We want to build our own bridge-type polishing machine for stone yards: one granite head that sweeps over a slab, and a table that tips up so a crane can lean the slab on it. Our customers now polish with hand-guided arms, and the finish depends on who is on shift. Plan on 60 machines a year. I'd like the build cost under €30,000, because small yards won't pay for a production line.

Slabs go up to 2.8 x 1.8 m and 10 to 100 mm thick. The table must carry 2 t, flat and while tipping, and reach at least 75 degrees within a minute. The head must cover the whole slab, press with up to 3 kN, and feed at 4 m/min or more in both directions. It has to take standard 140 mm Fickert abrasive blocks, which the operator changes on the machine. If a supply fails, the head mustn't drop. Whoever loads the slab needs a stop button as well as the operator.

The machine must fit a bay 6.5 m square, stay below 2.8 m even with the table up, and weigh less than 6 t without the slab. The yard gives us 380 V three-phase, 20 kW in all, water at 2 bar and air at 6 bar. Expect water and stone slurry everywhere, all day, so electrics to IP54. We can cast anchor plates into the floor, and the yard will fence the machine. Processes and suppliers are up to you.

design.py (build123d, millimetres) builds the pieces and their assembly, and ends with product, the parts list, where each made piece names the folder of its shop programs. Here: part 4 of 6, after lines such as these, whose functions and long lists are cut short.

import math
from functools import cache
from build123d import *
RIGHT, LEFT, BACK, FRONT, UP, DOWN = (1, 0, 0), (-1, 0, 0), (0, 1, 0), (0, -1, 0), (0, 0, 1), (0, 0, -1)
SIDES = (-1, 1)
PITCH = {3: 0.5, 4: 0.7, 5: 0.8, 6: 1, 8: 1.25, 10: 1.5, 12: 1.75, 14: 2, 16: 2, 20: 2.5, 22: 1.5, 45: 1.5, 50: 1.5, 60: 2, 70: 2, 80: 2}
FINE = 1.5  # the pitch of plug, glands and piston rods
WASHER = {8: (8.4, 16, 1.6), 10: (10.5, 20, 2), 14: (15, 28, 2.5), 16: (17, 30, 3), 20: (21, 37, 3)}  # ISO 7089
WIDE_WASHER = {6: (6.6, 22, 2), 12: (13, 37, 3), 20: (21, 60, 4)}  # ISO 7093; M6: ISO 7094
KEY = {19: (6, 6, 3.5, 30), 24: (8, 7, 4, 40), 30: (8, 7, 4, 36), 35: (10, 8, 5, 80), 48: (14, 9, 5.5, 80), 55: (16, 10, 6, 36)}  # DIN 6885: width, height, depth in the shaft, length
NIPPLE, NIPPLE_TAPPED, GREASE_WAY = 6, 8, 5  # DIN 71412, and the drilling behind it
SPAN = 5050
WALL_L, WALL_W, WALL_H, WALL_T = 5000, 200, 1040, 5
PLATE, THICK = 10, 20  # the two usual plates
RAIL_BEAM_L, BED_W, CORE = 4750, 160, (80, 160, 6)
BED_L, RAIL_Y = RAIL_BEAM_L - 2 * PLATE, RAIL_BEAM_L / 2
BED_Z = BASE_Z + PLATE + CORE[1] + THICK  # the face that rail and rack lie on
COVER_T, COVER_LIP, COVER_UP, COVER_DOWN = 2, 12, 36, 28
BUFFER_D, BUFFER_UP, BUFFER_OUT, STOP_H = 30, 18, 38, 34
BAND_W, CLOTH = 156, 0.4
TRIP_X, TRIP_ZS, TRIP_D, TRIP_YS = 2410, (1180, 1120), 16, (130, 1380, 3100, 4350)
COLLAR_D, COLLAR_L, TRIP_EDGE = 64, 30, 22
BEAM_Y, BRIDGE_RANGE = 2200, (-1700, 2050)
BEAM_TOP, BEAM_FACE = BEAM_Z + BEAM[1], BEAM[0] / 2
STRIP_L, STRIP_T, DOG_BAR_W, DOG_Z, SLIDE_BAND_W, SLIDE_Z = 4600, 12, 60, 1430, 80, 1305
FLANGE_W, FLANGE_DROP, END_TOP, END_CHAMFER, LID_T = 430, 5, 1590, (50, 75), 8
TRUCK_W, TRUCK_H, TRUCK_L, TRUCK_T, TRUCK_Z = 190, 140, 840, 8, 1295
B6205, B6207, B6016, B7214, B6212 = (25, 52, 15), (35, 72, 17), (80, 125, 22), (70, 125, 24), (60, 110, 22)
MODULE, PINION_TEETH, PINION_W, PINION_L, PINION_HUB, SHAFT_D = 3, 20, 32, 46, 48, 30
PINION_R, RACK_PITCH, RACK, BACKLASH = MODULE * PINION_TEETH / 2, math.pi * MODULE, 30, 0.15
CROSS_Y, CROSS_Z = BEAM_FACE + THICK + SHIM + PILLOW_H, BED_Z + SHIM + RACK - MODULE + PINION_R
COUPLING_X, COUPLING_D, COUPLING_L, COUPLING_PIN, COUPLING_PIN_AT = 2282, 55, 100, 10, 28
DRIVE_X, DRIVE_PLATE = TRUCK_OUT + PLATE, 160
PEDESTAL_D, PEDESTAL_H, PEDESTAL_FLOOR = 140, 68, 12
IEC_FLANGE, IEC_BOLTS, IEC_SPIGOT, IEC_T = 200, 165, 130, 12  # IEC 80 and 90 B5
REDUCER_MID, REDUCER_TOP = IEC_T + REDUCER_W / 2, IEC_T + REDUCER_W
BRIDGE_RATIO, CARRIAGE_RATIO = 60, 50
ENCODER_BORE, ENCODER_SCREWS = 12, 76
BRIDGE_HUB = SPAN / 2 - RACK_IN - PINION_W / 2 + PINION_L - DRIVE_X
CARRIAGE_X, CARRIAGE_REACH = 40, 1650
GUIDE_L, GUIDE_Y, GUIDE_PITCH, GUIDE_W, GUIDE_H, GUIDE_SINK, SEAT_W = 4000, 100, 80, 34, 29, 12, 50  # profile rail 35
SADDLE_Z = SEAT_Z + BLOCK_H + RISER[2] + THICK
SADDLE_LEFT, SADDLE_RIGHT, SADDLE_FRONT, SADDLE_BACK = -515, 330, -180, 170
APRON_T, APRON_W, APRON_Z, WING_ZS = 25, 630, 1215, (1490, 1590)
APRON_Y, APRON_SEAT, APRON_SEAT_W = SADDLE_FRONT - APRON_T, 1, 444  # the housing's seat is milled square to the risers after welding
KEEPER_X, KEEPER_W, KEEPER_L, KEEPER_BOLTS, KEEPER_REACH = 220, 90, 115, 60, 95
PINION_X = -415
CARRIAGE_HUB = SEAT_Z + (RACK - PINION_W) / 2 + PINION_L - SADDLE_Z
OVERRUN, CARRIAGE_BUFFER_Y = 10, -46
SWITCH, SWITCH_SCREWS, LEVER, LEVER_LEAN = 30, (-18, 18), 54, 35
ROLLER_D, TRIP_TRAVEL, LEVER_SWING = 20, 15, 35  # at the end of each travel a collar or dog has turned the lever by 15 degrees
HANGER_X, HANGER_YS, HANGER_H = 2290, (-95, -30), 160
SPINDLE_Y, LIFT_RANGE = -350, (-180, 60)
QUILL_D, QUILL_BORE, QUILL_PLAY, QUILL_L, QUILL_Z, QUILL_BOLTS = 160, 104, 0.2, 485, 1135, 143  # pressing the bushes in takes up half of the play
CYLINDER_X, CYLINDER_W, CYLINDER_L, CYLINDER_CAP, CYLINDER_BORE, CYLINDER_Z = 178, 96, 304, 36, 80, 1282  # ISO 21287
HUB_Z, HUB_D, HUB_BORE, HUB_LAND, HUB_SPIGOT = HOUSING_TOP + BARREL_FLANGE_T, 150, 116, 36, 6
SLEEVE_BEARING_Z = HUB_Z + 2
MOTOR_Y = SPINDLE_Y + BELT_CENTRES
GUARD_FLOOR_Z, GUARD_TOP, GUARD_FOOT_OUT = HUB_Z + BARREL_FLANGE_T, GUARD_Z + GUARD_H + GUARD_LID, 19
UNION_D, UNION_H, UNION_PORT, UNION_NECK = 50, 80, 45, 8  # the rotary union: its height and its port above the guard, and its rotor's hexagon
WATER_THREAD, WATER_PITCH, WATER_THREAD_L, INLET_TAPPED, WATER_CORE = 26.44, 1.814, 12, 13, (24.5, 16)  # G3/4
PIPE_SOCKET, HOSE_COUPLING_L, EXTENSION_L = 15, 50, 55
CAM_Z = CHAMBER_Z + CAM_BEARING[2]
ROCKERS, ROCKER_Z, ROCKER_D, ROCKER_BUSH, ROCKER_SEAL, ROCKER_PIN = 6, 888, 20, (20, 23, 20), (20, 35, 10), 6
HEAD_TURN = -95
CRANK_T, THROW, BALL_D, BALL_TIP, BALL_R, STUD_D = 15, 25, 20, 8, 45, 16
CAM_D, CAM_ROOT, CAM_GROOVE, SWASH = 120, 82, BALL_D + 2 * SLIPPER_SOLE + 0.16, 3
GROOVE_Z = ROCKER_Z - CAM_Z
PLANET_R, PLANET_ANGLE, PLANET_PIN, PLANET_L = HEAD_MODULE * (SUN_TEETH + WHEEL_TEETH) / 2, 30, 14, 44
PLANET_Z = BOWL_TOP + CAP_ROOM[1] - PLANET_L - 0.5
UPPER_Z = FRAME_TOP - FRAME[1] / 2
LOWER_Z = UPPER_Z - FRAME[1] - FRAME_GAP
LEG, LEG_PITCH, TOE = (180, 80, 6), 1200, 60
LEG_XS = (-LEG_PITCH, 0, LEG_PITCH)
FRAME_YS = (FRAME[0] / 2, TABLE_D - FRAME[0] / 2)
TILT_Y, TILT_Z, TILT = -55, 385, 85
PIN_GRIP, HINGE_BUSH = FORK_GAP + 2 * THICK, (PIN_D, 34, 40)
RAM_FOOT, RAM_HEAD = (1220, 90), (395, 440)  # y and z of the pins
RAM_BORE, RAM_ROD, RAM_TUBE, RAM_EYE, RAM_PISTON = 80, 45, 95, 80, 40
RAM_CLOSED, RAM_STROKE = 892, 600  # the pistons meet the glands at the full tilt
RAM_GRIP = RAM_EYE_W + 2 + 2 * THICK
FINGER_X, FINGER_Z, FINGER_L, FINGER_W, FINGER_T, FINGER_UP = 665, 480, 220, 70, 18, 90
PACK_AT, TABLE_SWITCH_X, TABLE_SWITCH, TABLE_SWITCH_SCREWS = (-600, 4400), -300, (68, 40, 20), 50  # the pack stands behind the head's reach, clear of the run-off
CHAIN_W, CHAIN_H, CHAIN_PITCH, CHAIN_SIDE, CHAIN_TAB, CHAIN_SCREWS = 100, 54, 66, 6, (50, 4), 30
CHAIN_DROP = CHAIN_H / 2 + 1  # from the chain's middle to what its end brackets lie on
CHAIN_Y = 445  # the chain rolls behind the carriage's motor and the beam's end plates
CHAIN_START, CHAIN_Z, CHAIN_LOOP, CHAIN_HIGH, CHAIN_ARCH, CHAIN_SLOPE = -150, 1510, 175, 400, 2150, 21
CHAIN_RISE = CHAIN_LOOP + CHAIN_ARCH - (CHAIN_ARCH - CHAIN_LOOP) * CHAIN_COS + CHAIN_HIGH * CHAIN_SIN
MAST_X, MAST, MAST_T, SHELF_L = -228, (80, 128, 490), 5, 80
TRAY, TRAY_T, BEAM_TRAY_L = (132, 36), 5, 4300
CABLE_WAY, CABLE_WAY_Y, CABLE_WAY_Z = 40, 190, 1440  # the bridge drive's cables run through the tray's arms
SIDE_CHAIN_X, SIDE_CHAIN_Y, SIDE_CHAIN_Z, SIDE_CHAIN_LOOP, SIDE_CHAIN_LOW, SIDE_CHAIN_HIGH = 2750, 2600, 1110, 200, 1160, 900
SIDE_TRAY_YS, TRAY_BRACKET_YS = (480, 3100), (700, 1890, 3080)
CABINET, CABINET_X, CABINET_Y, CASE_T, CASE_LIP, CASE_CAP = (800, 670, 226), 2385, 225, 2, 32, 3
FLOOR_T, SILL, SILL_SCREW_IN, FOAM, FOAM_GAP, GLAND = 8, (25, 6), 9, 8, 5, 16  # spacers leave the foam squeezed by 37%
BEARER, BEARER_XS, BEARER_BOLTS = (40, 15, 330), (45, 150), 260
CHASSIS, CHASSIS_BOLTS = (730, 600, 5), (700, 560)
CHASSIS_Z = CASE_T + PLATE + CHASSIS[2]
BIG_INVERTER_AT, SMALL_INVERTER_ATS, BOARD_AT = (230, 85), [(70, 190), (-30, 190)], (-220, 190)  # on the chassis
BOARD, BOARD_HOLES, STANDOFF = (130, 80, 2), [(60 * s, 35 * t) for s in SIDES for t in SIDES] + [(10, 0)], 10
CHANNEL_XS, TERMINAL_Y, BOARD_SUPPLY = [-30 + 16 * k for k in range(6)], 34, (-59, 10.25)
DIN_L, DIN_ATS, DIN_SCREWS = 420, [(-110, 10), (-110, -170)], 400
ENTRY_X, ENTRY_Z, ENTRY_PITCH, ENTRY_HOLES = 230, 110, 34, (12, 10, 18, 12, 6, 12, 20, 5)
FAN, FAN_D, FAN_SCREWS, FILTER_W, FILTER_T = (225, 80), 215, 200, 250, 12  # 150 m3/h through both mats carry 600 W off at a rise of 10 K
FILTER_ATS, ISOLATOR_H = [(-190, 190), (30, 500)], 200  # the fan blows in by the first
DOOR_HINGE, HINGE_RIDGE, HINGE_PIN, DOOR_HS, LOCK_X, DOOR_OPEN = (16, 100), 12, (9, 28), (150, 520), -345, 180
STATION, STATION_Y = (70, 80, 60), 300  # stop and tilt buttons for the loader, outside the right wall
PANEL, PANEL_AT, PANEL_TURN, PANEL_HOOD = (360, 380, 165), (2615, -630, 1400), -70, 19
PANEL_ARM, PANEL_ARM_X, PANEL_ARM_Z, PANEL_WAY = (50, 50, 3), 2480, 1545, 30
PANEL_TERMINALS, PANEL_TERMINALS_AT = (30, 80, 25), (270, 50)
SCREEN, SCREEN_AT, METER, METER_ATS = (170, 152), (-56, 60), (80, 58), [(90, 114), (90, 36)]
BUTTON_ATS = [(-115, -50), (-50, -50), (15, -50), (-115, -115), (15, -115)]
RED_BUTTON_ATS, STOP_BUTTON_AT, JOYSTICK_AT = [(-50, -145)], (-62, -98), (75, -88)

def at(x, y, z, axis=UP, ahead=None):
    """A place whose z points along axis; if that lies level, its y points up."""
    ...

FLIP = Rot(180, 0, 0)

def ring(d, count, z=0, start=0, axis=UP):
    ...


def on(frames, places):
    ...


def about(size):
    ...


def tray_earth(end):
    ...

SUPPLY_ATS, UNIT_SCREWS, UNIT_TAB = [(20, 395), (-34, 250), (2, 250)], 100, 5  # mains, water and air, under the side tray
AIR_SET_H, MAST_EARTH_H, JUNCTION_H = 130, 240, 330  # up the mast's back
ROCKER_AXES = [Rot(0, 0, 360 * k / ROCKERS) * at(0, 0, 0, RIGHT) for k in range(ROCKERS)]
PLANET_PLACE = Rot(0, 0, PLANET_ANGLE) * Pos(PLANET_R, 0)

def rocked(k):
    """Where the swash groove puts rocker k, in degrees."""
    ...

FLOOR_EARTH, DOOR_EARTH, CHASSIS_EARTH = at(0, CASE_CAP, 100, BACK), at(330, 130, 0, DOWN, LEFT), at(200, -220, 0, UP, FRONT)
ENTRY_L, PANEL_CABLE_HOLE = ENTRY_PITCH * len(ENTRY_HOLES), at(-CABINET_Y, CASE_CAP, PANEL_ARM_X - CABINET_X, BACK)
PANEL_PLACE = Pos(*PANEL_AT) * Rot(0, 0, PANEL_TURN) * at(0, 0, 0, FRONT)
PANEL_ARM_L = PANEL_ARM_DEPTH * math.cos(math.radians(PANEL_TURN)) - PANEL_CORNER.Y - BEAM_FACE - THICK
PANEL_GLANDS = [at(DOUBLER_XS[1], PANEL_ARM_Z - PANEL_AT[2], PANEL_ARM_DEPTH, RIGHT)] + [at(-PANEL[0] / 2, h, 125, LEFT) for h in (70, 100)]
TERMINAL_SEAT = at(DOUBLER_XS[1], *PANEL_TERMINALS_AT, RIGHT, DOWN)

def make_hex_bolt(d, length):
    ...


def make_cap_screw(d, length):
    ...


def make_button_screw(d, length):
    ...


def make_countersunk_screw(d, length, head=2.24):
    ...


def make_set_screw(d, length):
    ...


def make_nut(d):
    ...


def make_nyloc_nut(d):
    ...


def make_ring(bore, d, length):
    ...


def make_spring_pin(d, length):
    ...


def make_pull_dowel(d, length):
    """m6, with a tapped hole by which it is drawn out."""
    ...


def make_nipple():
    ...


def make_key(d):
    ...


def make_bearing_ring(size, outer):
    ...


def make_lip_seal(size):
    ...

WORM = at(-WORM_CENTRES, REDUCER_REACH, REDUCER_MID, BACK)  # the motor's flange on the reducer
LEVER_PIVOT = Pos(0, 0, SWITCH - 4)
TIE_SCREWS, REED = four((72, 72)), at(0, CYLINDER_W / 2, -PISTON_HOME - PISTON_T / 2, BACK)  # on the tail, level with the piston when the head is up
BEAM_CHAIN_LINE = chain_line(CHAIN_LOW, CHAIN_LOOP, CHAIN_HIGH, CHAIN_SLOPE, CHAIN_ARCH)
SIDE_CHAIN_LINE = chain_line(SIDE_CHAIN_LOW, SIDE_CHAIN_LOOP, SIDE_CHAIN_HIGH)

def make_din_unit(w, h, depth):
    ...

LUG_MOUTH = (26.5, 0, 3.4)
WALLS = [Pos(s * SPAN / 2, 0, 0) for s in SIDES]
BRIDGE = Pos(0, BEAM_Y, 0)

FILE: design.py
COUPLINGS = [BRIDGE * at(s * COUPLING_X, CROSS_Y, CROSS_Z, (s, 0, 0)) for s in SIDES]
CARRIAGE = BRIDGE * Pos(CARRIAGE_X, 0, 0)
BRIDGE_DRIVE, STUB_DRIVE = [BRIDGE * at(s * DRIVE_X, CROSS_Y, CROSS_Z, (s, 0, 0)) for s in SIDES]
CARRIAGE_DRIVE = CARRIAGE * Pos(PINION_X, 0, SADDLE_Z)
DRIVES = [BRIDGE_DRIVE, CARRIAGE_DRIVE]
REDUCERS = on(DRIVES, [Pos(0, 0, PEDESTAL_H)])
WORMS = on(REDUCERS, [WORM])
PINIONS = [BRIDGE_DRIVE * Pos(0, 0, BRIDGE_HUB), STUB_DRIVE * Pos(0, 0, BRIDGE_HUB), CARRIAGE_DRIVE * Pos(0, 0, CARRIAGE_HUB)]
BUFFERS = [at(s * (SPAN / 2 + BUFFER_OUT), BEAM_Y + end + e * (TRUCK_L / 2 + 2 * OVERRUN + BUFFER_D), BED_Z + BUFFER_UP, (0, -e, 0)) for s in SIDES for e, end in zip(SIDES, BRIDGE_RANGE)]
BUFFERS += [BRIDGE * at(x + s * (CARRIAGE_REACH + 2 * OVERRUN + BUFFER_D), CARRIAGE_BUFFER_Y, BEAM_TOP + BUFFER_UP, (-s, 0, 0)) for s, x in zip(SIDES, (SADDLE_LEFT, SADDLE_RIGHT))]
COLLARS = [at(TRIP_X, BEAM_Y + y + end + e * (COLLAR_L / 2 + ROLLER_D / 2 - TRIP_TRAVEL), z, BACK, DOWN) for e, y, end, z in zip(SIDES, HANGER_YS, BRIDGE_RANGE, TRIP_ZS)]
SWITCHES = [BRIDGE * at(HANGER_X + PLATE, y, z, RIGHT) for y, z in zip(HANGER_YS, TRIP_ZS)] + [CARRIAGE * at(s * APRON_W / 2, APRON_Y + APRON_T / 2, DOG_Z, (s, 0, 0), FRONT) for s in SIDES]
LEVERS = [place * LEVER_PIVOT * turn for place, turn in zip(SWITCHES, (Pos(), Rot(0, 0, 180), Rot(0, LEVER_LEAN, 0), Rot(0, LEVER_LEAN, 0)))]
COVERS = on(WALLS, [at(s * BED_W / 2, RAIL_Y, BED_Z, (0, -s, 0)) for s in SIDES])
BAND_CLAMPS = on(WALLS, [at(0, RAIL_Y + e * (BED_L + PLATE) / 2, BED_Z + COVER_UP + CLOTH, RIGHT) for e in SIDES])
KEEPERS = [CARRIAGE * Pos(s * KEEPER_X, APRON_Y, APRON_Z - THICK) for s in SIDES]
MAST_AXIS = CARRIAGE * Pos(MAST_X, CHAIN_Y, 0)
MAST_BACK = MAST_AXIS * at(0, MAST[1] / 2, SADDLE_Z, BACK)
BEAM_CHAIN, SIDE_CHAIN = BRIDGE * at(CHAIN_START, CHAIN_Y, CHAIN_Z, FRONT), at(SIDE_CHAIN_X, SIDE_CHAIN_Y, SIDE_CHAIN_Z, RIGHT)
CHAIN_ENDS = [chain * Pos(line @ end) * at(-CHAIN_TAB[0] / 2, CHAIN_TAB[1] - CHAIN_H / 2, 0, BACK) for chain, line in ((SIDE_CHAIN, SIDE_CHAIN_LINE), (BEAM_CHAIN, BEAM_CHAIN_LINE)) for end in (0, 1)]
SIDE_TRAY = Pos(SIDE_CHAIN_X, SIDE_CHAIN_Y, SIDE_CHAIN_Z - CHAIN_DROP)
UNITS = [SIDE_TRAY * at(*p, -TRAY_T, DOWN) for p in SUPPLY_ATS] + [MAST_BACK * Pos(0, h) for h in (AIR_SET_H, JUNCTION_H)]
SPINDLE, MOTOR = CARRIAGE * Pos(0, SPINDLE_Y, 0), CARRIAGE * Pos(0, MOTOR_Y, SADDLE_Z)
CYLINDERS = [SPINDLE * Pos(s * CYLINDER_X, 0, 0) for s in SIDES]
SLEEVE_BEARINGS = [SPINDLE * Pos(0, 0, SLEEVE_BEARING_Z + k * (B6016[2] + HUB_LAND)) for k in (0, 1)]
THRUST_BEARINGS = [SPINDLE * Pos(0, 0, QUILL_Z + k * B7214[2]) for k in (0, 1)]
HEAD = SPINDLE * Rot(0, 0, HEAD_TURN)
ROCKER_SEATS = on([HEAD * Pos(0, 0, ROCKER_Z)], ROCKER_AXES)
ROCKING = [seat * Rot(0, 0, rocked(k)) for k, seat in enumerate(ROCKER_SEATS)]
PLANET, CAM = HEAD * PLANET_PLACE * Pos(0, 0, PLANET_Z), HEAD * Pos(0, 0, CAM_Z) * Rot(0, 0, PLANET_ANGLE + 180)
GROOVE, BALLS = CAM * Pos(0, 0, GROOVE_Z) * Rot(SWASH, 0, 0), on(ROCKING, [Pos(THROW, 0, BALL_R)])
SLIPPERS = [Location(Plane(ball.position, ball.position - GROOVE.position, GROOVE.z_axis.direction)) for ball in BALLS]
FEET = [Pos(x, y, 0) * Rot(0, 0, turn) for y, turn in zip(FRAME_YS, (0, 180)) for x in LEG_XS]
LEAVES = [at(x, 0, z, FRONT) for z in (LOWER_Z, UPPER_Z) for x in LEG_XS]
HINGE_PINS = [at(x, TILT_Y, TILT_Z, RIGHT) for x in LEG_XS]
FOOT_PINS, HEAD_PINS = [[at(x, *pin, RIGHT) for x in about(LEG_PITCH)] for pin in (RAM_FOOT, RAM_HEAD)]
FORK, RAM_FORK = [[Pos(0, 0, z) for z in about(grip - THICK)] for grip in (PIN_GRIP, RAM_GRIP)]
RAM_WAY = tuple((Vector(0, *RAM_HEAD) - Vector(0, *RAM_FOOT)).normalized())
FINGERS = [at(s * FINGER_X, 0, FINGER_Z, (0, -s, 0)) for s in SIDES]
CASE = BRIDGE * at(CABINET_X, CABINET_Y, END_TOP + BEARER[1] + FLOOR_T - CASE_CAP, RIGHT)
BACKPLATE = CASE * Pos(0, CABINET[1] / 2, CHASSIS_Z)
DIN_RAILS = [BACKPLATE * Pos(*p) for p in DIN_ATS]
CONSOLE = BRIDGE * PANEL_PLACE
FACE = CONSOLE * Pos(0, PANEL[1] / 2, PANEL[2] + FOAM_GAP + CASE_T)
DOOR, BEAM_TRAY = CASE * Pos(0, 0, CABINET[2] + FOAM_GAP), BRIDGE * at(0, CHAIN_Y, CHAIN_Z - CHAIN_DROP, RIGHT)
EARTHS = [(SIDE_TRAY * at(0, 0, 0, BACK) * tray_earth(SIDE_TRAY_YS[1] - SIDE_CHAIN_Y), TRAY_T, "frame"), (BEAM_TRAY * tray_earth(BEAM_TRAY_L / 2), TRAY_T, "bridge"),
          (MAST_BACK * Pos(0, MAST_EARTH_H), MAST_T, "carriage"), (CASE * FLOOR_EARTH, FLOOR_T, "bridge"),
          (BACKPLATE * CHASSIS_EARTH, CHASSIS[2], "bridge"), (DOOR * DOOR_EARTH, CASE_CAP, "door")]  # the lug's place on bare metal, the wall under it, the body
EARTH_LUGS, EARTH_BODIES = [place for place, _, _ in EARTHS], [body for _, _, body in EARTHS]

# ======== Parts list
S235, S355, DC01, C45, CRMO, IRON, BRONZE, STAINLESS = "mild steel S235", "structural steel S355", "steel DC01", "steel C45", "alloy steel 42CrMo4", "cast iron", "phosphor bronze", "stainless steel 304"
STAINLESS_420, WEAR_STEEL, ACETAL, RUBBER = "stainless steel 420", "wear steel 450 HB", "acetal (POM)", "rubber NBR"
BLUE, WHITE, YELLOW, BEIGE, GREY, DARK = "#cddfec paint", "#f0f1f2 paint", "#f9bd0c paint", "#d8d2bf paint", "#9a9da0 paint", "#34363a paint"
WHEEL_BODIES, ROCKER_BODIES, SLIPPER_BODIES, LATCH_BODIES, LEVER_BODIES = [[f"{name} {k + 1}" for k in range(count)] for name, count in (("wheel", 4), ("rocker", ROCKERS), ("slippers", ROCKERS), ("latch", 2), ("lever", 4))]
PIECES, PLACES, SOLIDS, BODY_OF = {}, {}, {}, {}


def made(material, finish, folder=None, threads=(), **more):
    return {"folder": folder, "material": material, "finish": finish, **({"threads": list(threads)} if threads else {}), **more}


def bought(name, finish=None, material=None, grams=None, threads=(), **more):
    return {key: value for key, value in {"bought": name, "finish": finish, "material": material, "grams": grams, "threads": list(threads), **more}.items() if value}


def threads(d, length, places=(Pos(),), male=False, pitch=None):
    return [{"male": male, "d": d, "pitch": pitch or PITCH[d], "from": list(p.position), "to": list((p * Pos(0, 0, -length)).position)} for p in places]


def each(*names):
    return [f"{name}-{k + 1}" for name in names for k in range(len(PLACES[name]))]


def copies(name, piece, places, entry, body="frame"):
    """Enters a piece in the parts list and gives its copies. Several bodies share the copies in equal runs."""
    places, bodies = places if isinstance(places, list) else [places], body if isinstance(body, list) else [body]
    PIECES[name], PLACES[name] = entry | ({"folder": entry["folder"] or name.lower().replace(" ", "_")} if "folder" in entry else {}), places
    for k, copy in enumerate(each(name)):
        SOLIDS[copy], BODY_OF[copy] = piece.moved(places[k]), bodies[k * len(bodies) // len(places)]
    return [SOLIDS[copy] for copy in each(name)]


def screws(name, standard, d, length, places, body="frame", material=None):
    """Whatever is screwed into a tapped hole goes in with medium thread-locker."""
    make = {"ISO4017": make_hex_bolt, "ISO4762": make_cap_screw, "ISO7380": make_button_screw, "ISO10642": make_countersunk_screw, "ISO4026": make_set_screw}[standard]
    return copies(name, make(d, length), places, bought(f"{standard} M{d}x{length}", material=material), body)


def nuts(name, d, places, body="frame"):
    return copies(name, make_nut(d), places, bought(f"ISO4032 M{d}"), body)


def nyloc_nuts(name, d, places, body, fine=False):
    return copies(name, make_nyloc_nut(d), places, bought(f"ISO10511 M{d}" + f"x{FINE}" * fine), body)


def washers(name, d, places, body):
    return copies(name, make_ring(*WASHER[d]), places, bought(f"ISO7089 M{d}"), body)


def wide_washers(name, d, places, body):
    return copies(name, make_ring(*WIDE_WASHER[d]), places, bought("large washer {} x {} x {}".format(*WIDE_WASHER[d]), "stainless steel", STAINLESS), body)


def spring_pins(name, d, length, places, body, material="spring steel"):
    return copies(name, make_spring_pin(d, length), places, bought(f"spring pin ISO 8752 {d} x {length}", "steel", material), body)


def pull_dowels(name, d, length, places, body):
    return copies(name, make_pull_dowel(d, length), places, bought(f"pull-out dowel ISO 8735 {d} x {length}", "ground steel", "bearing steel 100Cr6"), body)


def nipples(name, places, body):
    return copies(name, make_nipple(), places, bought("cone-head grease nipple M6 x 1, 7 across flats", "zinc steel", "steel", 3.1, threads(NIPPLE, 5.5, male=True)), body)


def bushes(name, size, grams, places, body, kind="wrapped bush"):
    return copies(name, make_ring(*size), places, bought(kind + " {} x {} x {}".format(*size), "bronze", "bronze", grams), body)


def soft_bushes(name, size, places, body, kind="polyurethane bush"):
    return copies(name, make_ring(*size), places, bought(kind + " {} x {} x {}, 90 Shore A".format(*size), "#5a2416 rubber", "polyurethane rubber"), body)


def races(name, kind, size, grams, places, body):
    return copies(name, make_bearing_ring(size, name.endswith("outer ring")), places, bought(f"{kind}, {size[0]} x {size[1]} x {size[2]}", "ground steel", "bearing steel 100Cr6", grams), body)


def seals(name, size, places, body, kind="shaft seal DIN 3760"):
    return copies(name, make_lip_seal(size), places, bought(f"{kind} {size[0]} x {size[1]} x {size[2]}", "black rubber", "rubber NBR"), body)


def keys(name, d, places, body):
    return copies(name, make_key(d), places, bought(f"parallel key DIN 6885 A {KEY[d][0]} x {KEY[d][1]} x {KEY[d][3]}", "steel", C45), body)


def din_unit(name, kind, size, rail, xs, grams):
    return copies(name, make_din_unit(*size), [DIN_RAILS[rail] * Pos(x, 0) for x in xs], bought(kind, "light grey plastic", "PA6", grams), "bridge")


def up(z, frames=None):
    return SPINDLE * Pos(0, 0, z) if frames is None else on(frames, [Pos(0, 0, z)])


REDUCER_NAMES = [f"worm gearbox reducer size 090, {ratio}:1, hollow shaft 35" for ratio in (BRIDGE_RATIO, CARRIAGE_RATIO)]
REDUCER_THREADS = threads(10, IEC_T, on([FLIP, WORM], ring(IEC_BOLTS, 4, 0, 45))) + threads(4, 10, ring(ENCODER_SCREWS, 2, REDUCER_TOP))
BRIDGE_MOTOR_NAME, CARRIAGE_MOTOR_NAME = "IEC brake motor 90S B5, 1.1 kW, 1420 rpm, 380 V", "IEC induction motor 80 B5, 0.75 kW, 1400 rpm, 380 V"
MAIN_MOTOR_NAME, ENCODER_NAME = "IEC induction motor 180L B5, 15 kW, 970 rpm, 380 V", "hollow-shaft incremental encoder, 1024 lines, 24 V"
CYLINDER_NAME, RAM_NAME = "air cylinder ISO 21287 80 x 250 with extended rod, rear clevis and magnetic piston, 10 bar", "hydraulic cylinder 80/45 x 600 with end cushioning, bronze-bushed eyes and load-holding (counterbalance) valves on both ports, 180 bar"
GUIDE_NAME, PILLOW_NAME, SWITCH_NAME = "profile rail and carriage 35 with seals and long-term lubricators, 4000 long, 49.5 kN", "pillow block UCP206, shaft 30", "roller lever limit switch, IP67, 24 V"
BUTTONS, BARREL_THREAD = ("Push button", "Red button", "Stop button", "Joystick"), threads(22, 20, male=True)
BAND_NAME, SCREEN_NAME, METER_NAME = "roll-up way cover, 156 wide, 4 m", "touch panel 5.7 inch, 24 V 7 W", "digital panel meter, 24 V 2 W"
COMPOUND = bought("pourable steel-filled epoxy chocking resin", "light grey plastic", "epoxy resin")
UNION_NAME, WATER_MALE = "rotary union G3/4 for water, with face seal and two ball bearings, 10 bar, 3500 rpm", threads(WATER_THREAD, WATER_THREAD_L, male=True, pitch=WATER_PITCH)
RACK_NAME = f"spur gear rack, module {MODULE}, {RACK} x {RACK}"
CAM_BEARING_NAME = "needle thrust bearing AXK 6085 with two washers, 60 x 85 x 5, 44 kN"
HINGE_NAME, LOCK_NAME = "weld-on teardrop hinge 16 x 100", "quarter-turn cabinet lock with double-bit insert, IP65"


# ======== Joins
WELDS = [  # a piece, and those that are welded to it
    ("Wall sole", "Wall rib", "Wall skirt", "Wall end"),
    ("Wall chord", "Wall rib", "Wall skirt", "Wall post", "Wall panel", "Wall end", "Level pad", "Tray bracket", "Station pad"),
    ("Wall post", "Wall panel"), ("Side tray", "Tray bracket"),
    ("Rail core", "Rail base", "Rail rib", "Rail bed", "Rail end", "Trip bracket"), ("Rail bed", "Stop block", "Hold-down rail"),
    ("Foot", "Leg", "Foot gusset"), ("Leg", "Foot gusset", "Lower front beam", "Lower rear beam"),
    ("Joist", "Lower front beam", "Lower rear beam", "Upper front beam", "Upper rear beam", "Ram bearer", "Cross member", "Middle batten"),
    ("Beam cap", "Lower front beam", "Lower rear beam", "Upper front beam", "Upper rear beam"),
    ("Lower rear beam", "Rest pad"), ("Edge batten", "Upper front beam", "Upper rear beam"), ("Ram bearer", "Foot lug", "Head lug"),
    ("Hinge leaf", "Hinge cheek", "Hinge knuckle"), ("Finger pocket", "Upper front beam", "Finger cover"),
    ("Crush tube", "Lower front beam", "Upper front beam"), ("Finger tube", "Upper front beam"),
    ("Beam", "Guide seat", "Rack seat", "Slide band", "Beam flange", "Pillow pad", "Tray arm", "Switch hanger", "Carriage stop"), ("Beam tray", "Tray arm"),
    ("Truck", "Truck nose", "Front cheek", "Panel cheek", "Rear cheek", "Drive plate"),
    ("End wall", "Front cheek", "Panel cheek", "Rear cheek", "End lid"), ("End lid", "Front cheek", "Panel cheek", "Rear cheek", "Bearer", "Chain arm"), ("Drive plate", "Bridge pedestal"),
    ("Saddle deck", "Apron", "Saddle wall", "Riser", "Tail rib", "Mast", "Jack block", "Carriage pedestal"), ("Apron", "Saddle wall"), ("Mast", "Mast shelf"),
    ("Guard wall", "Guard top", "Guard foot"),
    ("Cabinet shell", "Cabinet floor", "Cabinet roof", "Chassis bar", "Case hinge"), ("Cabinet door", "Door hinge"), ("Cabinet sill", "Cabinet floor", "Cabinet roof"),
    ("Panel arm", "Panel cheek", "Panel shell"), ("Panel shell", "Panel cap", "Panel doubler", "Face nut"), ("Panel sill", "Panel cap")]
PRESSES = [
    ("Wheel bearing outer ring", "Vee wheel", "Flat wheel"),
    ("Pedestal bearing outer ring", "Bridge pedestal", "Carriage pedestal"), ("Pedestal bearing inner ring", "Bridge shaft", "Carriage shaft"),
    ("Coupling pin", "Coupling", "Cross shaft", "Bridge shaft", "Stub shaft"), ("Worm end cap", "Bridge reducer", "Carriage reducer"),
    ("Pulley hub", "Sleeve bearing outer ring"), ("Drive sleeve", "Sleeve bearing inner ring"), ("Barrel", "Quill bush", "Quill wiper"),
    ("Quill", "Nose bearing outer ring", "Tail bearing outer ring"), ("Spindle", "Nose bearing inner ring", "Tail bearing inner ring", "Gland seal", "Gland ring"),
    ("Water inlet", "Water pipe"), ("Guard collar", "Union case"), ("Spindle flange", "Stud bush"), ("Torque arm", "Torque bush"), ("Flange dowel", "End wall", "Beam flange"),
    ("Support plate", "Spindle seal"), ("Head cap", "Cap seal", "Planet pin"), ("Stem bush", "Swash cam", "Sun gear"), ("Sun gear", "Felt ring"), ("Planet", "Planet bush"),
    ("Head bowl", "Rocker bush", "Rocker seal"), ("Hinge knuckle", "Hinge bush")]
ROCKER_PRESSES = [("Crank", "Ball stud"), ("Crank", "Crank pin"), ("Rocker shaft", "Crank pin"), ("Rocker shaft", "Holder pin"), ("Holder", "Holder pin"), ("Holder", "Abrasive")]
DIN_UNITS = ("PLC", "Safety relay", "Power supply", "Breaker", "Pump breaker", "Supply breaker", "Travel breaker", "Contactor", "Terminal strip")
GLUED = [("Left way bellows", "Beam flange", "Saddle wall"), ("Right way bellows", "Beam flange", "Saddle wall"),  # by stuck-on hook-and-loop tape, so that they pull off
         ("Door seal", "Cabinet shell"), ("Face seal", "Panel shell"), ("Panel face", "Face spacer"), ("Screen", "Screen glass"), ("Meter", "Meter glass")]


@cache
def extent(copy):
    box = SOLIDS[copy].bounding_box(optimal=False)
    return list(zip(box.min, box.max))


def joined(kind, rows):
    """Joins the copies of each row's first piece to those of the others that they lie against."""
    return [[a, b, kind] for name, *others in rows for a in each(name) for b in each(*others)
            if (BODY_OF[a] == BODY_OF[b] or kind == "glue") and all(max(u[0], v[0]) < min(u[1], v[1]) + 0.25 for u, v in zip(extent(a), extent(b)))]


# ======== Joints
def way_of(place, way=UP):
    return tuple(round(v, 6) for v in (place * Pos(*way)).position - place.position)


def joint(kind, moves, base, place, limits=None, name=None, **more):
    return {"name": name or moves, "type": kind, "on": base, "moves": moves, "at": tuple(place.position), "axis": way_of(place), **({"range": limits} if limits else {}), **more}


def couple(follows, drive, first, second, **more):
    return {"follows": follows, "drive": drive, "between": [first, second], **more}


HANDS = ("left", "right")
CARRIAGE_RANGE = (-CARRIAGE_REACH - CARRIAGE_X, CARRIAGE_REACH - CARRIAGE_X)
ROCK, RAM_SWING, RAM_TRAVEL = 8, 12, RAM_CLOSED + RAM_STROKE - math.dist(RAM_FOOT, RAM_HEAD)


# ======== Cables and hoses
BLACK, ORANGE, WATER, EARTH = "black rubber", "#f0602a plastic", "#2a3340 rubber", "#9ab020 plastic"


def cable(d, *runs, finish=BLACK):
    """Each run is a body, a place and corners in that place. The corners are rounded."""
    corners = [(body, (place * Pos(*p)).position) for body, place, *points in runs for p in points]
    through = []
    for k, ((first, a), (second, b)) in enumerate(zip(corners, corners[1:])):
        way, length, bends = (b - a).normalized(), (b - a).length, (k > 0, k < len(corners) - 2)
        lead = min(4 * d, length / max(sum(bends), 1))
        ends = [(first, a + way * lead * bends[0]), (second, b - way * lead * bends[1])]
        through += [[body, tuple(p), tuple(way)] for body, p in ends[:1 + (length > lead * sum(bends) + 2)]]
    return {"d": d, "finish": finish, "through": through}


def in_chain(place, line, lane, body):
    links = round(line.length / CHAIN_PITCH)
    return body, place * Pos(0, 0, lane), *[tuple(line @ (k / links)) for k in range(links)]


def side_chain(lane):
    return in_chain(SIDE_CHAIN, SIDE_CHAIN_LINE, lane, "bridge")


def beam_chain(lane, *in_mast):
    """Along the beam's tray, through the chain and down inside the mast."""
    return [("bridge", BRIDGE, (BEAM_TRAY_L / 2 + 80, CHAIN_Y + lane, CHAIN_Z)), in_chain(BEAM_CHAIN, BEAM_CHAIN_LINE, -lane, "carriage"), ("carriage", MAST_AXIS, (DROP_X, lane, CHAIN_Z + CHAIN_RISE), *in_mast)]


def entry_x(k):
    return ENTRY_X - ENTRY_L / 2 + ENTRY_PITCH * (k + 0.5)


def entry_y(k):
    return CABINET_Y + entry_x(k)


def from_cabinet(k, end, level):
    """From a unit on the chassis, down through hole k of the cable entry."""
    x, y, z = end
    return [("bridge", BACKPLATE, end, (x, level, z), (entry_x(k), level - 40, ENTRY_LEVEL)), ("bridge", BRIDGE, (CABINET_X + ENTRY_Z, entry_y(k), UNDER_Z))]


def jumper(d, a, b, level, z=30, finish=BLACK):
    return cable(d, ("bridge", BACKPLATE, (*a, z), (a[0], level, z), (b[0], level, z), (*b, z)), finish=finish)


DROP_X, UNDER_Z, CROSSING_Z = 18, 1528, SIDE_CHAIN_Z + 2 * SIDE_CHAIN_LOOP
ENTRY_LEVEL, MID_LEVEL = ENTRY_Z - CHASSIS_Z, CABINET[2] / 2 - CHASSIS_Z  # over the chassis

def supply_lines():
    port = GUARD_TOP + UNION_PORT
    def inlet(k, lane):
        under = (-62, -40, -30)[k]
        return "frame", SIDE_TRAY, (lane, SUPPLY_ATS[k][1] - 40, under), (lane, 165, under), (lane, 45, CHAIN_DROP)
    def to_floor(x, y, depth, height=0):
        return "frame", SIDE_TRAY, (x, y, -TRAY_T - depth), (x, y, height - SIDE_TRAY.position.Z)
    def across(lane, y):
        return "bridge", BRIDGE, (SIDE_CHAIN_X + lane, y, CROSSING_Z), (CABINET_X + ENTRY_Z / 2, y, CROSSING_Z)
    def rise(k, lane):
        return "bridge", BRIDGE, (SIDE_CHAIN_X + lane, entry_y(k), CROSSING_Z), (CABINET_X + ENTRY_Z, entry_y(k), UNDER_Z - 10)
    return [
        cable(20, inlet(0, 12), side_chain(12), rise(6, 12), ("bridge", BACKPLATE, (entry_x(6), -270, ENTRY_LEVEL), (365, -220, MID_LEVEL), (365, -167, MID_LEVEL))),
        cable(12, inlet(0, 31), side_chain(31), rise(5, 31), ("bridge", BACKPLATE, (entry_x(5), -275, ENTRY_LEVEL), (-215, -275, 20), (-215, -198, 20))),
        cable(20, to_floor(20, 378, 70)), cable(12, to_floor(*SUPPLY_ATS[2], 45), finish=ORANGE),  # mains, air and water come from the floor
        cable(28, to_floor(*SUPPLY_ATS[1], 90, 400), ("frame", Pos(), (SIDE_CHAIN_X + 20, SIDE_CHAIN_Y + 200, 0)), finish=WATER),
        cable(12, to_floor(20, 415, 70, 7), ("frame", Pos(0, 0, 7), (SIDE_CHAIN_X + 20, WALL_L + 60, 0), (PACK_AT[0] - 120, WALL_L + 60, 0)),
              ("frame", Pos(*PACK_AT), (-120, 260, 7), (-120, 260, 270), (-120, 130, 270))),
        cable(5, ("frame", PLACES["Table switch"][0], (TABLE_SWITCH[0] / 2, 0, 10), (60, 0, 10), (60, 70, 10)), ("frame", Pos(TABLE_SWITCH_X + 60, FRAME_YS[1] + 70), (0, 0, 3)),
              ("frame", Pos(*PACK_AT), (360, 210, 3), (-95, 210, 3), (-95, 210, 295), (-95, 130, 295))),
        cable(6, ("frame", SIDE_TRAY, (-15, 385, -55), (-40, 385, -55), (-40, 290, -55))),  # to the water valve's coil
        cable(8, ("frame", PLACES["Loader station"][0], (STATION[0] / 2, 0, 20), (75, 0, 20), (75, 100, -5), (75, SIDE_CHAIN_Y + 100, -5)), ("frame", SIDE_TRAY, (-50, 420, -55), (-15, 420, -55))),
        cable(28, inlet(1, -28), side_chain(-28), across(-28, 245), *beam_chain(-28, (DROP_X, -18, port), (-MAST_X, -18, port)), ("carriage", CARRIAGE, (0, SPINDLE_Y + UNION_D / 2 + HOSE_COUPLING_L, port)), finish=WATER),
        cable(12, inlet(2, -6), side_chain(-6), across(-6, 267), *beam_chain(-7, (DROP_X, -7, 1845), (-80, -7, 1845), (-80, 98, 1845), (-32, 98, 1845)), finish=ORANGE)]


def axis_cables():
    def to_tray(k):
        return "bridge", BRIDGE, (CABINET_X, entry_y(k), UNDER_Z)
    def along_beam(k, lane):
        y, z = CABLE_WAY_Y + lane, CABLE_WAY_Z
        return *to_tray(k), (2290, 420, z), (2050, y, z), (-2150, y, z), (-2280, y + 60, 1462), (-2560, y + 60, 1462)
    return [
        cable(12, *from_cabinet(0, (-240, -198, 20), -240), to_tray(0), *beam_chain(6, (DROP_X, 6, 2000), (-90, 6, 2000), (-90, 100, 2000), (-35, 100, 2000))),
        cable(10, *from_cabinet(1, (70, 125, 95), -60), to_tray(1), *beam_chain(18, (DROP_X, 18, 1930), (-100, 18, 1930)), ("carriage", CARRIAGE, (-330, 240, 1930), (-457, 240, 1930))),
        cable(18, *from_cabinet(2, (260, -45, 95), -120), to_tray(2), *beam_chain(33, (DROP_X, 22, 1845), (-60 - MAST_X, 22, 1845)),
              ("carriage", CARRIAGE, (-60, MOTOR_Y + 350, 1845), (-60, MOTOR_Y + 350, SADDLE_Z - 225), (-60, MOTOR_Y + 262, SADDLE_Z - 225))),
        cable(12, *from_cabinet(3, (-30, 125, 135), -60), along_beam(3, 5), ("bridge", BRIDGE, (-2650, 400, 1545), (-2727, 410, 1545))),
        cable(6, *from_cabinet(4, (-265, -198, 20), -255), along_beam(4, -10), ("bridge", BRIDGE, (-2640, 150, 1462), (-2862, 150, 1462), (-2862, CROSS_Y, 1390), (-2862, CROSS_Y, CROSS_Z + 29)))]


def carriage_leads():
    """Air to both ends of both cylinders; the air valve's coils, limit switches, reed switch and encoder to the junction box."""
    def over_deck(s, lane):
        return [(-275 - lane, 140, 1740), (-275 - lane, -150 - lane, 1700)] + ([(275 + lane, -150 - lane, 1700)] if s > 0 else []) + [(s * (262 + lane), -235, 1700)]
    ports, reed = (CYLINDER_Z + CYLINDER_L - CYLINDER_CAP / 2, CYLINDER_Z + CYLINDER_CAP / 2), CYLINDER_Z + CYLINDER_L + REED.position.Z
    hoses = [cable(6, ("carriage", MAST_AXIS, (-32, 93 + 10 * s, 1795 + 15 * k), (-62, 93 + 10 * s, 1795 + 15 * k)),
                   ("carriage", CARRIAGE, *over_deck(s, 7 * k), (s * (262 + 7 * k), SPINDLE_Y, z), (s * (CYLINDER_X + CYLINDER_W / 2), SPINDLE_Y, z)), finish=ORANGE)
             for s in SIDES for k, z in enumerate(ports)]
    switches = [cable(7, ("carriage", MAST_AXIS, (-23, 90 + 8 * s, 1975), (-23, 90 + 8 * s, 1930), (-70, 78, 1890)),
                      ("carriage", CARRIAGE, *over_deck(s, 16), (s * 270, -245, 1560), (s * 330, -225, 1490), (s * 330, APRON_Y + APRON_T / 2, DOG_Z + 28))) for s in SIDES]
    return hoses + switches + [
        cable(6, ("carriage", MAST_BACK, (-15, JUNCTION_H - 40, 12), (-15, AIR_SET_H + 40, 12))),
        cable(4, ("carriage", MAST_AXIS, (-30, 74, 1975), (-30, 74, 1940), (-65, 68, 1900)), ("carriage", CARRIAGE, *over_deck(-1, -7), (-198, -275, 1600), (-198, -275, reed), (-198, SPINDLE_Y + CYLINDER_W / 2 + 6, reed))),
        cable(6, ("carriage", MAST_AXIS, (-35, 78, 2030), (-75, 78, 2030)), ("carriage", CARRIAGE, (-330, 300, 1960), (PINION_X, 120, 1915), (PINION_X, 29, 1915)))]


def cabinet_wiring():
    board = BACKPLATE * Pos(*BOARD_AT, STANDOFF + 6)
    return [
        cable(14, ("bridge", BACKPLATE, (365, -103, MID_LEVEL), (365, -60, MID_LEVEL), (250, -110, 30), (110, -130, 30), (110, -255, 45), (45, -255, 45), (45, -215, 45))),  # isolator to breaker
        jumper(12, (20, -125), (-148, -125), -92, 20), jumper(12, (-150, -215), (-80, -215), -255, 45),  # on through both contactors in series
        jumper(12, (-80, -125), (170, -45), -85, 60), jumper(8, (-68, -125), (35, -35), -70, 36),  # from there to the spindle's inverter and the travel breaker
        jumper(8, (50, 55), (55, 125), 90, 40), jumper(8, (55, 255), (-30, 255), 290, 60),  # on to the travel inverters
        cable(8, ("bridge", BACKPLATE, (-100, -125, 40), (-100, -35, 40))),  # contactors to the pump's starter, and on to the terminals
        cable(8, ("bridge", BACKPLATE, (-100, 55, 45), (-100, 78, 45), (-100, 78, 95), (-100, -70, 95), (-205, -100, 30), (-205, -142, 25))),
        jumper(6, (-25, -125), (-53, -35), -60, 47), jumper(6, (-58, 55), (-28, 72.5), 90, 18),  # breaker, supply breaker, power supply
        jumper(5, (-20, 72.5), (-137, 60), 95), jumper(5, (-10, 72.5), (-160, 55), 105),  # 24 V to the safety relay and the PLC
        jumper(6, (-235, -142), (-137, -40), -62, 30),  # both channels of the stop buttons, from the terminals to the safety relay
        jumper(5, (-142, -40), (-165, -125), -70, 70), jumper(5, (-132, -40), (-112, -125), -70, 70),  # safety relay to the coils, and back from the mirror contacts
        jumper(6, (-180, 55), (-50, 125), 98, 60), jumper(10, (-205, -35), (-275, -142), -90, 20), jumper(4, (-165, -35), (-114, -35), -54, 45),  # PLC to the inverters, the terminals and the pump's starter
        jumper(5, (-15, 125), (40, 125), 108, 110), jumper(5, (100, 125), (150, -45), -62, 115),  # its bus from inverter to inverter
        cable(4, ("bridge", BACKPLATE, (-143, 60, 45), (-143, 112, 45), (-305, 112, 45)), ("bridge", board, (-85, BOARD_SUPPLY[1] - 2.5), (BOARD_SUPPLY[0] - 3, BOARD_SUPPLY[1] - 2.5))),  # 24 V from the safety relay to the relay board
        *[cable(4, ("bridge", BACKPLATE, (BOARD_AT[0] + x - 2.5, 55, 16)), ("bridge", board, (x - 2.5, -TERMINAL_Y - 3))) for x in CHANNEL_XS],  # PLC to its inputs
        *[cable(4, ("bridge", board, (x - 2.5, TERMINAL_Y + 3), (x - 2.5, 60 + 5 * k), (-100 - 5 * k, 60 + 5 * k)), ("bridge", BACKPLATE, (-320 - 5 * k, -155 - 6 * k, 16), (-293, -155 - 6 * k, 16)))
          for k, x in enumerate(CHANNEL_XS)],  # its outputs to the terminals
        cable(4, ("bridge", BACKPLATE, (-2, 72.5, 60), (-2, 95, 60), (126, 95, 60), (126, -75, 150), (350, -75, 170)), ("door", DOOR, (330, 190, -20), (FILTER_ATS[0][0] + FAN[0] / 2, 190, -20)))]  # fan, by way of the hinge


def earth_leads():
    """One to each stud: from the supply box, the terminal strip or the junction box."""
    def terminal(k, *on_the_way):
        return "bridge", BACKPLATE, (-288 + 6 * k, -198, 12), (-288 + 6 * k, -292 + 6 * k, 12), *on_the_way
    ways = [[("frame", SIDE_TRAY, (-15, 370, -30), (-75, 370, -30))],
            [terminal(3, (entry_x(7), -274, 12), (entry_x(7), -274, ENTRY_LEVEL)), ("bridge", BRIDGE, (CABINET_X + ENTRY_Z, entry_y(7), UNDER_Z), (BEAM_TRAY_L / 2 - 130, 600, UNDER_Z))],
            [("carriage", MAST_BACK, (28, JUNCTION_H - 40, 40), (28, JUNCTION_H - 65, 40), (70, JUNCTION_H - 65, 20))],
            [terminal(0, (-80, -292, 30))], [terminal(1)],
            [terminal(2, (-40, -280, 60), (60, -280, 170), (345, -280, 170), (345, -150, 170), (235, -150, 185))]]  # with a slack loop by the door's hinge
    return [cable(5, *way, (body, lug, (60, *LUG_MOUTH[1:]), LUG_MOUTH), finish=EARTH) for way, (lug, _, body) in zip(ways, EARTHS)]


def panel_wiring():
    """The cable from the cabinet ends on the panel's terminals, from which each device has its own lead."""
    def terminal(y):
        return "bridge", CONSOLE * TERMINAL_SEAT, (0, y, PANEL_TERMINALS[2]), (0, y, PANEL_TERMINALS[2] + 35)
    devices = [(p, -46) for p in BUTTON_ATS + RED_BUTTON_ATS + [STOP_BUTTON_AT, JOYSTICK_AT]] + [(p, -70) for p in METER_ATS] + [(SCREEN_AT, -45)]
    return [
        cable(10, terminal(-34), ("bridge", CONSOLE * PANEL_GLANDS[0], (0, 0, 70), (0, 0, -45)), ("bridge", BRIDGE, (PANEL_ARM_X, -PANEL_ARM_L, PANEL_ARM_Z), (PANEL_ARM_X, 0, PANEL_ARM_Z)),
              ("bridge", BACKPLATE, (-CABINET_Y, -265, PANEL_ARM_X - CABINET_X - CHASSIS_Z), (-CABINET_Y, -230, 20), (-CABINET_Y, -198, 20))),
        *[cable(4, terminal(4 * k - 5), ("bridge", FACE, (*p, -100), (*p, z))) for k, (p, z) in enumerate(devices)],
        *[cable(8, terminal(9 * k - 23), ("bridge", CONSOLE * gland, (0, 0, -35), (0, 0, 70)),
                ("bridge", BRIDGE, (2300, -300, 1400), (2290, -240, 1190), (HANGER_X + 25, -190, z), (HANGER_X + 25, y - 13, z)))
          for k, (gland, y, z) in enumerate(zip(PANEL_GLANDS[1:], HANGER_YS, TRIP_ZS))]]


def oil_hoses():
    """From the pack along the floor and under the table's frame."""
    return [cable(14, ("frame", Pos(*PACK_AT) * Pos(100 + 35 * s - 18 * s * k, 0), (0, -65, 190), (0, -260, 190), (0, -260, 8), (0, -500, 8)),
                  ("frame", Pos(s * (LEG_PITCH / 2 - 130 - 20 * k), RAM_FOOT[0]), (0, 1000, 8), (0, 350, 8), (0, 90, 150)),
                  (f"{hand} ram", place, (-s * (130 + 20 * k), 0, z), (-s * RAM_TUBE / 2, 0, z)))
            for s, hand, place in zip(SIDES, HANDS, PLACES["Ram barrel"]) for k, z in enumerate((115, RAM_CLOSED - 110))]


# ======== Order of assembly
ALL = (0, 1)  # which share of a piece's copies, of how many


def share_of(name, share):
    pairs = list(zip(each(name), PLACES[name]))
    return pairs[len(pairs) * share[0] // share[1]:len(pairs) * (share[0] + 1) // share[1]]


def fit(travel, *names, way=UP, share=ALL, then=None, singly=False):
    """Brings pieces in one after the other along way, which counts in each copy's own axes; then: a move that leads on from there."""
    steps = []
    for name in names:
        moves = {}
        for copy, place in share_of(name, share):
            moves.setdefault((way_of(place, way), then and way_of(place, then), singly and copy), []).append(copy)
        steps += [{"put": put, "path": [[travel * v for v in first], second]} if then else {"put": put, "from": first, "travel": travel} for (first, second, _), put in moves.items()]
    return steps


def lay(travel, *names, way=UP, share=ALL):
    """The same, with way in the machine's axes."""
    return [{"put": [copy for copy, _ in share_of(name, share)], "from": way, "travel": travel} for name in names]


def unit(travel, *names, way=UP, share=ALL):
    """The parts of a bought unit go in together, along the first one's own way."""
    return [{"put": [copy for name in names for copy, _ in share_of(name, share)], "from": way_of(share_of(names[0], share)[0][1], way), "travel": travel}]


def bearing(travel, name, way=UP, share=ALL):
    return unit(travel, f"{name} bearing outer ring", f"{name} bearing inner ring", way=way, share=share)


def pour(*names):
    return [{"put": each(name), "in_place": "poured"} for name in names]


def group(name, way, travel, *steps):
    return [{"group": name, "steps": sum(steps, [])}, {"put": [f"@{name}"], "from": way, "travel": travel}]


def earth_steps(k):
    return fit(25, "Earth stud", "Earth lug", "Earth nut", share=(k, len(EARTHS)))


def wall_steps(k):
    side = (k, 2)
    rail_beam = group(
        f"{HANDS[k]} rail beam", UP, 300,
        lay(300, "Rail base", "Rail core", "Rail rib", "Rail bed", share=side), fit(50, "Rail end", share=side), lay(60, "Hold-down rail", "Stop block", share=side),
        lay(100, ("Vee track", "Flat track")[k]), fit(80, "Track screw", share=side), lay(100, "Rack shim", "Bridge rack", share=side),
        fit(40, "Rack bolt", share=side), fit(25, "Buffer", share=(k, 3), then=(0, 80, 0)),
        lay(100, "Trip bracket", way=LEFT) * k, lay(60, "Rail cover", share=(k + 1, 4)), fit(40, "Cover screw", share=(k + 1, 4)))
    return (lay(300, "Wall sole", "Wall rib", share=side) + lay(300, "Wall chord", share=(2 * k, 4)) + lay(700, "Wall post", "Wall panel", share=side) + lay(300, "Wall chord", share=(2 * k + 1, 4))
            + fit(200, "Wall skirt", way=RIGHT, share=side) + fit(50, "Wall end", share=side) + lay(50, "Level pad", "Level shim", share=side)
            + lay(300, "Station pad", "Tray bracket", "Side tray", way=RIGHT) * k + rail_beam + fit(27, "Level screw", "Base bolt", share=side, then=(300, 0, 300)))


def table_steps():
    low, high = (0, 2), (1, 2)
    def leaves(name, *shares):
        return sum([group(f"hinge half {k + 1}", FRONT, 200, lay(50, "Hinge leaf", share=(k, 6)), lay(100, name, way=FRONT, share=(k % 3, 3))) for k in shares], [])
    top = group(
        "table top", UP, 100,
        lay(200, "Upper front beam"), *[lay(200, "Joist", share=(k, 8)) for k in range(3, 8)], lay(200, "Upper rear beam"), lay(200, "Ram bearer", share=high), lay(200, "Cross member"),
        fit(30, "Beam cap", share=high), lay(200, "Head lug", "Edge batten", "Middle batten"),
        fit(100, "Crush tube", share=high), leaves("Hinge knuckle", 3, 4, 5), fit(150, "Hinge bolt", share=high), fit(40, "Hinge nut", share=high), fit(80, "Hinge bush"),
        lay(150, "Finger tube", "Finger pocket", "Finger cover", way=FRONT),
        *[group(f"{hand} finger", (SIDES[k], 0, 0), 150, lay(50, "Slab finger", "Finger bush", way=FRONT, share=(k, 2))) for k, hand in enumerate(HANDS)],
        fit(150, "Finger bolt"), fit(40, "Finger nut"), lay(100, "Timber"), fit(200, "Timber screw"))
    base = (lay(200, "Foot", "Leg") + fit(100, "Foot gusset", way=RIGHT) + lay(200, "Lower front beam", "Lower rear beam") + sum([lay(200, "Joist", share=(k, 8)) for k in range(3)], [])
            + group("ram bearers", UP, 400, lay(200, "Ram bearer", share=low), lay(200, "Foot lug", way=DOWN)) + fit(30, "Beam cap", share=low) + lay(50, "Rest pad")
            + fit(100, "Crush tube", share=low) + leaves("Hinge cheek", 0, 1, 2) + fit(150, "Hinge bolt", share=low) + fit(40, "Hinge nut", share=low) + lay(400, "Power pack", "Table switch", "Table switch screw"))
    rams = [{"put": [f"Ram barrel-{k}", f"Ram rod-{k}"], "from": FRONT, "travel": 200} for k in (1, 2)]
    return base + rams + top + fit(160, "Table pin", "Ram pin", way=DOWN, singly=True) + fit(50, "Pin washer", "Pin nut", "Ram pin washer", "Ram pin nut", "Pin nipple", singly=True)


def truck_steps(k):
    side, third = (k, 2), (k, 3)
    wheels = [group(f"wheel {n + 1}", DOWN, 200, lay(50, ("Vee wheel", "Flat wheel")[k], share=(n % 2, 2)), bearing(40, "Wheel", share=(2 * n, 8)),
                    fit(60, "Wheel spacer", way=DOWN, share=(n, 4)), bearing(40, "Wheel", share=(2 * n + 1, 8))) for n in (2 * k, 2 * k + 1)]
    outward = (SIDES[k], 0, 0)
    shaft = group(f"{HANDS[k]} pinion shaft", outward, 450, lay(50, ("Bridge shaft", "Stub shaft")[k]), [] if k else bearing(400, "Pedestal", DOWN, side), fit(20, "Pinion key", share=third))
    console = group("console", FRONT, 100, lay(50, "Panel shell"), fit(10, "Face nut", then=(0, -PANEL[1], 0)), lay(PANEL[1], "Panel doubler"),
                    fit(250, "Panel cap", "Panel sill", way=BACK), lay(100, "Panel arm", way=BACK))
    return group(
        f"{HANDS[k]} truck", outward, 200,
        lay(50, "Truck", share=side), lay(200, "Truck nose", share=side), lay(300, ("Front cheek", "Panel cheek")[k]), lay(400, "Rear cheek", "End wall", "End lid", share=side),
        lay(200, "Chain arm", "Bearer") + console if k else fit(100, "Drive plate", "Bridge pedestal"), fit(200, "Pillow shim", share=(4 * k, 5)), unit(200, "Pillow block", "Pillow ring", share=(4 * k, 5)),
        *wheels, lay(100, "Axle spacer", way=DOWN, share=side), fit(250, "Axle", way=DOWN, share=side), fit(31, "Axle washer", "Axle nut", share=side, then=(0, 150, 0)),
        lay(150, "Pinion", way=DOWN, share=third), shaft, fit(60, "Pinion screw", share=third), fit(80, "Pillow washer", "Pillow bolt", "Pillow ring screw", share=(4 * k, 5)),
        fit(22, "Wiper", "Wiper plate", share=side), fit(27, "Wiper screw", share=side, then=(0, -200, 0)))


def bridge_steps():
    middle = [(k, 5) for k in (2, 1, 3)]
    line_shaft = group("line shaft", BACK, 300, lay(50, "Cross shaft"), *[unit(travel, "Pillow block", "Pillow ring", way=way, share=s) for s, way, travel in zip(middle, (RIGHT, RIGHT, LEFT), (2400, 200, 200))],
                       fit(100, "Coupling"))
    return group(
        "bridge", UP, 300,
        lay(100, "Beam", "Guide seat", "Rack seat", "Carriage stop"), lay(100, "Slide band", "Dog bar", "Dog bar screw", way=FRONT), lay(500, "Beam flange"),
        lay(200, "Pillow pad", "Tray arm", way=BACK), lay(100, "Beam tray"), lay(100, "Switch hanger", way=DOWN), lay(100, "Dog spacer", "Trip dog", way=FRONT), fit(60, "Dog bolt"),
        fit(120, "Guide rail", "Guide screw"), *[lay(GUIDE_L / 2 - 100, "Guide block", way=(s, 0, 0), share=(k, 2)) for k, s in enumerate(SIDES)],
        lay(120, "Carriage rack"), fit(120, "Rack screw"), fit(25, "Buffer", share=(2, 3), then=(0, 120, 0)),
        *[fit(200, "Pillow shim", share=s) for s in middle], line_shaft, *[fit(150, "Pillow washer", "Pillow bolt", "Pillow ring screw", share=s) for s in middle],
        truck_steps(0), truck_steps(1), fit(45, "Flange bolt", singly=True), pour("Flange bed"), fit(45, "Flange dowel", singly=True), fit(80, "Coupling pin", way=DOWN),
        lay(200, "Shaft cover", "Coupling cover", way=BACK), fit(150, "Shaft cover screw", "Pinion cover", "Pinion cover screw"))


def gearmotor_steps(k):
    axis, side = ("Bridge", "Carriage")[k], (k, 2)
    return (fit(150, "Reducer key", share=side) + unit(250, f"{axis} reducer", f"{axis} worm wheel", f"{axis} worm") + fit(40, "Worm end cap", way=DOWN, share=side) + fit(30, "Reducer washer", "Reducer bolt", share=side, singly=True)
            + unit(150, *[name for name in PIECES if name.startswith((f"{axis} motor", f"{axis} rotor"))]) + fit(26, "Travel motor washer", "Travel motor bolt", share=side, then=(40, 0, 0))
            + unit(80, "Encoder", "Encoder hub", share=side) + fit(60, "Encoder screw", "Encoder hub screw", share=side))


def quill_steps():
    spindle = group("spindle", DOWN, 700, lay(50, "Spindle"), *[bearing(700, "Nose", share=(k, 2)) for k in (0, 1)], fit(700, "Nose bearing nut"), lay(30, "Gland seal", "Gland ring"))
    return group(
        "quill", DOWN, 700,
        lay(50, "Quill"), spindle, bearing(400, "Tail"), fit(400, "Tail bearing nut"), group("support plate", DOWN, 200, lay(50, "Support plate", "Spindle seal"), fit(20, "Bearing nipple")), fit(200, "Support screw"),
        lay(200, "Torque pin", way=DOWN), fit(200, "Nose key"), lay(150, "Spindle flange", "Stud bush", "Spring washer", way=DOWN), fit(100, "Nose nut"), lay(30, "Nose O-ring", way=DOWN))


def spindle_unit_steps():
    hub = group(
        "pulley hub", UP, 350,
        lay(50, "Drive sleeve"), bearing(350, "Sleeve", DOWN, (1, 2)), lay(350, "Sleeve spacer", "Pulley hub", way=DOWN), bearing(300, "Sleeve", DOWN, (0, 2)), fit(300, "Sleeve nut"))
    barrel = group("barrel", UP, 550, lay(50, "Barrel"), lay(150, "Quill bush", way=DOWN, share=(0, 2)), lay(400, "Quill bush", share=(1, 2)), fit(40, "Quill wiper"))
    cylinders = [step for k, s in enumerate(SIDES) for step in group(
        f"{HANDS[k]} cylinder", (s, 0, 0), 200, unit(50, "Cylinder barrel", "Cylinder nose", "Cylinder tail", "Cylinder rod", share=(k, 2)), fit(60, "Tie screw", share=(k, 2)), [] if k else fit(30, "Reed switch", "Reed screw"))]
    inlet = group("water inlet", UP, 350, lay(30, "Water inlet", "Spline nipple"), lay(50, "Water pipe", way=DOWN))
    return (lay(300, "Spindle housing", way=FRONT) + fit(300, "Housing bolt") + barrel + fit(55, "Nipple extension") + fit(15, "Quill nipple")
            + hub + fit(150, "Hub screw", "Guard floor", "Guard floor screw", "Spindle pulley") + inlet + fit(50, "Pulley screw") + unit(50, "Union rotor", "Union case")
            + cylinders + fit(150, "Clevis pin") + lay(60, "Clevis clip") + quill_steps() + fit(60, "Rod nut")
            + lay(100, "Rod guide", way=FRONT) + fit(130, "Rod guide screw") + lay(60, "Stop nut", way=FRONT) + lay(450, "Stop rod", way=DOWN) + lay(230, "Depth nut", "Handwheel"))


def head_steps():
    cranks = [group(f"crank {k + 1}", tuple((place.position - GROOVE.position).normalized()), 40, lay(30, "Crank", share=(k, ROCKERS)), fit(40, "Ball stud", "Slipper", way=DOWN, share=(k, ROCKERS))) for k, place in enumerate(BALLS)]
    cam = group("cam with cranks", UP, 150, lay(30, "Swash cam"), lay(60, "Stem bush", way=DOWN, share=(0, 3)), lay(60, "Stem bush", share=(1, 3)), *cranks)
    cap = group("head cap", UP, 100, lay(80, "Head cap", "Cap seal", "Planet pin"), group("sun gear", DOWN, 80, lay(30, "Sun gear"), lay(60, "Stem bush", share=(2, 3)), lay(30, "Felt ring")),
                group("planet", DOWN, 80, lay(30, "Planet"), lay(30, "Planet bush", way=DOWN, share=(0, 2)), lay(30, "Planet bush", share=(1, 2))), fit(30, "Planet clip", way=BACK))
    return group(
        "head", DOWN, 100,
        lay(30, "Head bowl"), [step for k in range(2 * ROCKERS) for step in fit(80, "Rocker bush", share=(k, 2 * ROCKERS))], fit(30, "Rocker seal", way=DOWN),
        unit(150, "Cam bearing", "Cam bearing washer"), cam, fit(120, "Rocker shaft", "Crank pin"), lay(100, "Cap O-ring"), cap, fit(60, "Cap screw", "Oil plug"), fit(30, "Torque arm", "Torque bush", "Torque arm screw"),
        group("stem", UP, 200, lay(30, "Disc seat"), lay(80, "Stem O-ring", way=DOWN)), fit(80, "Stem nut"),
        fit(150, "Holder", "Holder pin"), fit(20, "Block keeper", "Block keeper screw"), fit(37, "Abrasive", way=DOWN, then=(0, -80, 0)),
        lay(100, "Drive stud", "Head spring", "Cushion")) + fit(20, "Stud washer", "Stud nut", then=(200, -80, 0))


def carriage_steps():
    saddle = group(
        "saddle", UP, 600,
        lay(50, "Saddle deck"), lay(100, "Apron", way=FRONT), lay(200, "Saddle wall", "Riser", "Tail rib", way=DOWN), lay(100, "Carriage pedestal", "Jack block", "Mast", "Mast shelf"),
        bearing(100, "Pedestal", share=(1, 2)), fit(250, "Carriage shaft"), fit(20, "Pinion key", share=(2, 3)), fit(100, "Pinion", way=DOWN, share=(2, 3)), fit(40, "Pinion screw", share=(2, 3)),
        fit(100, "Thrust pad", way=DOWN), fit(50, "Thrust nut"), lay(600, "Saddle cover", "Saddle cover screw", way=BACK),
        lay(100, "Motor plate"), fit(80, "Motor plate washer", "Motor plate bolt", "Jack nut", "Jack screw", "Air set", "Junction box"), *[fit(100, "Unit screw", share=(k, 5)) for k in (3, 4)])
    guard = group("belt guard", UP, 600, lay(30, "Guard top"), *[lay(150, "Guard wall", way=DOWN, share=(k, 2)) for k in (0, 1)], fit(50, "Guard foot", way=RIGHT))
    return (saddle + fit(120, "Block screw") + lay(100, "Keeper", way=DOWN) + fit(100, "Keeper bolt", "Keeper screw", "Keeper nut") + gearmotor_steps(1)
            + unit(400, "Main motor", "Main motor cowl", "Main rotor", way=DOWN) + fit(40, "Main motor bolt", then=(120, 0, 0))
            + spindle_unit_steps() + group("motor pulley", UP, 150, fit(100, "Motor pulley", "Motor pulley screw")) + head_steps()
            + [{"put": each("Belt"), "in_place": "wound"}]  # endless belts, laid over the pulleys with the motor slid forward
            + guard + fit(200, "Guard screw") + fit(100, "Guard collar", "Inlet screw", "Hose coupling"))


def control_steps():
    chassis = group(
        "chassis", RIGHT, 300,
        fit(220, "Chassis"), earth_steps(4), fit(220, "DIN rail", "DIN rail screw", "Spindle inverter", "Travel inverter", "Inverter screw", *DIN_UNITS, "Standoff", "Relay board", "Board screw"))
    case = group("cabinet", UP, 100, lay(50, "Cabinet floor", "Cabinet shell", "Cabinet roof"), lay(50, "Case hinge", way=BACK), lay(300, "Chassis bar", "Cabinet sill", "Door seal", way=RIGHT), earth_steps(3))
    door = group("door", UP, HINGE_PIN[1] + 5, fit(50, "Cabinet door"), lay(50, "Door hinge", way=LEFT), fit(100, "Fan", way=DOWN), fit(50, "Fan guard", "Fan screw"), fit(30, "Filter nut"), earth_steps(5),
                 *[unit(30, "Door lock", "Lock insert", share=(k, 2)) for k in (0, 1)], fit(30, "Lock nut"), fit(30, "Door latch", way=DOWN), fit(30, "Latch screw"))
    door[-1]["turn"] = {"at": tuple(PLACES["Case hinge"][0].position), "axis": UP, "angle": 100}  # it is hung open
    face = group("panel face", way_of(FACE), 150, fit(30, "Panel face"), fit(20, "Face spacer", way=DOWN), unit(100, "Screen", "Screen glass"), *[unit(100, "Meter", "Meter glass", share=(k, 2)) for k in (0, 1)],
                 fit(100, "Screen screw", *BUTTONS, "Ring nut"))
    return (case + fit(60, "Cabinet bolt", "Gland", then=(0, 300, 0)) + chassis + fit(250, "Chassis screw") + fit(50, "Cable entry", "Entry screw")
            + fit(100, "Isolator handle") + fit(30, "Isolator", way=DOWN) + door + fit(100, "Loader station", "Station screw")
            + fit(30, "Panel terminals", "Terminal screw", then=(-200, 0, 0)) + fit(50, "Face seal") + face + fit(50, "Face screw"))
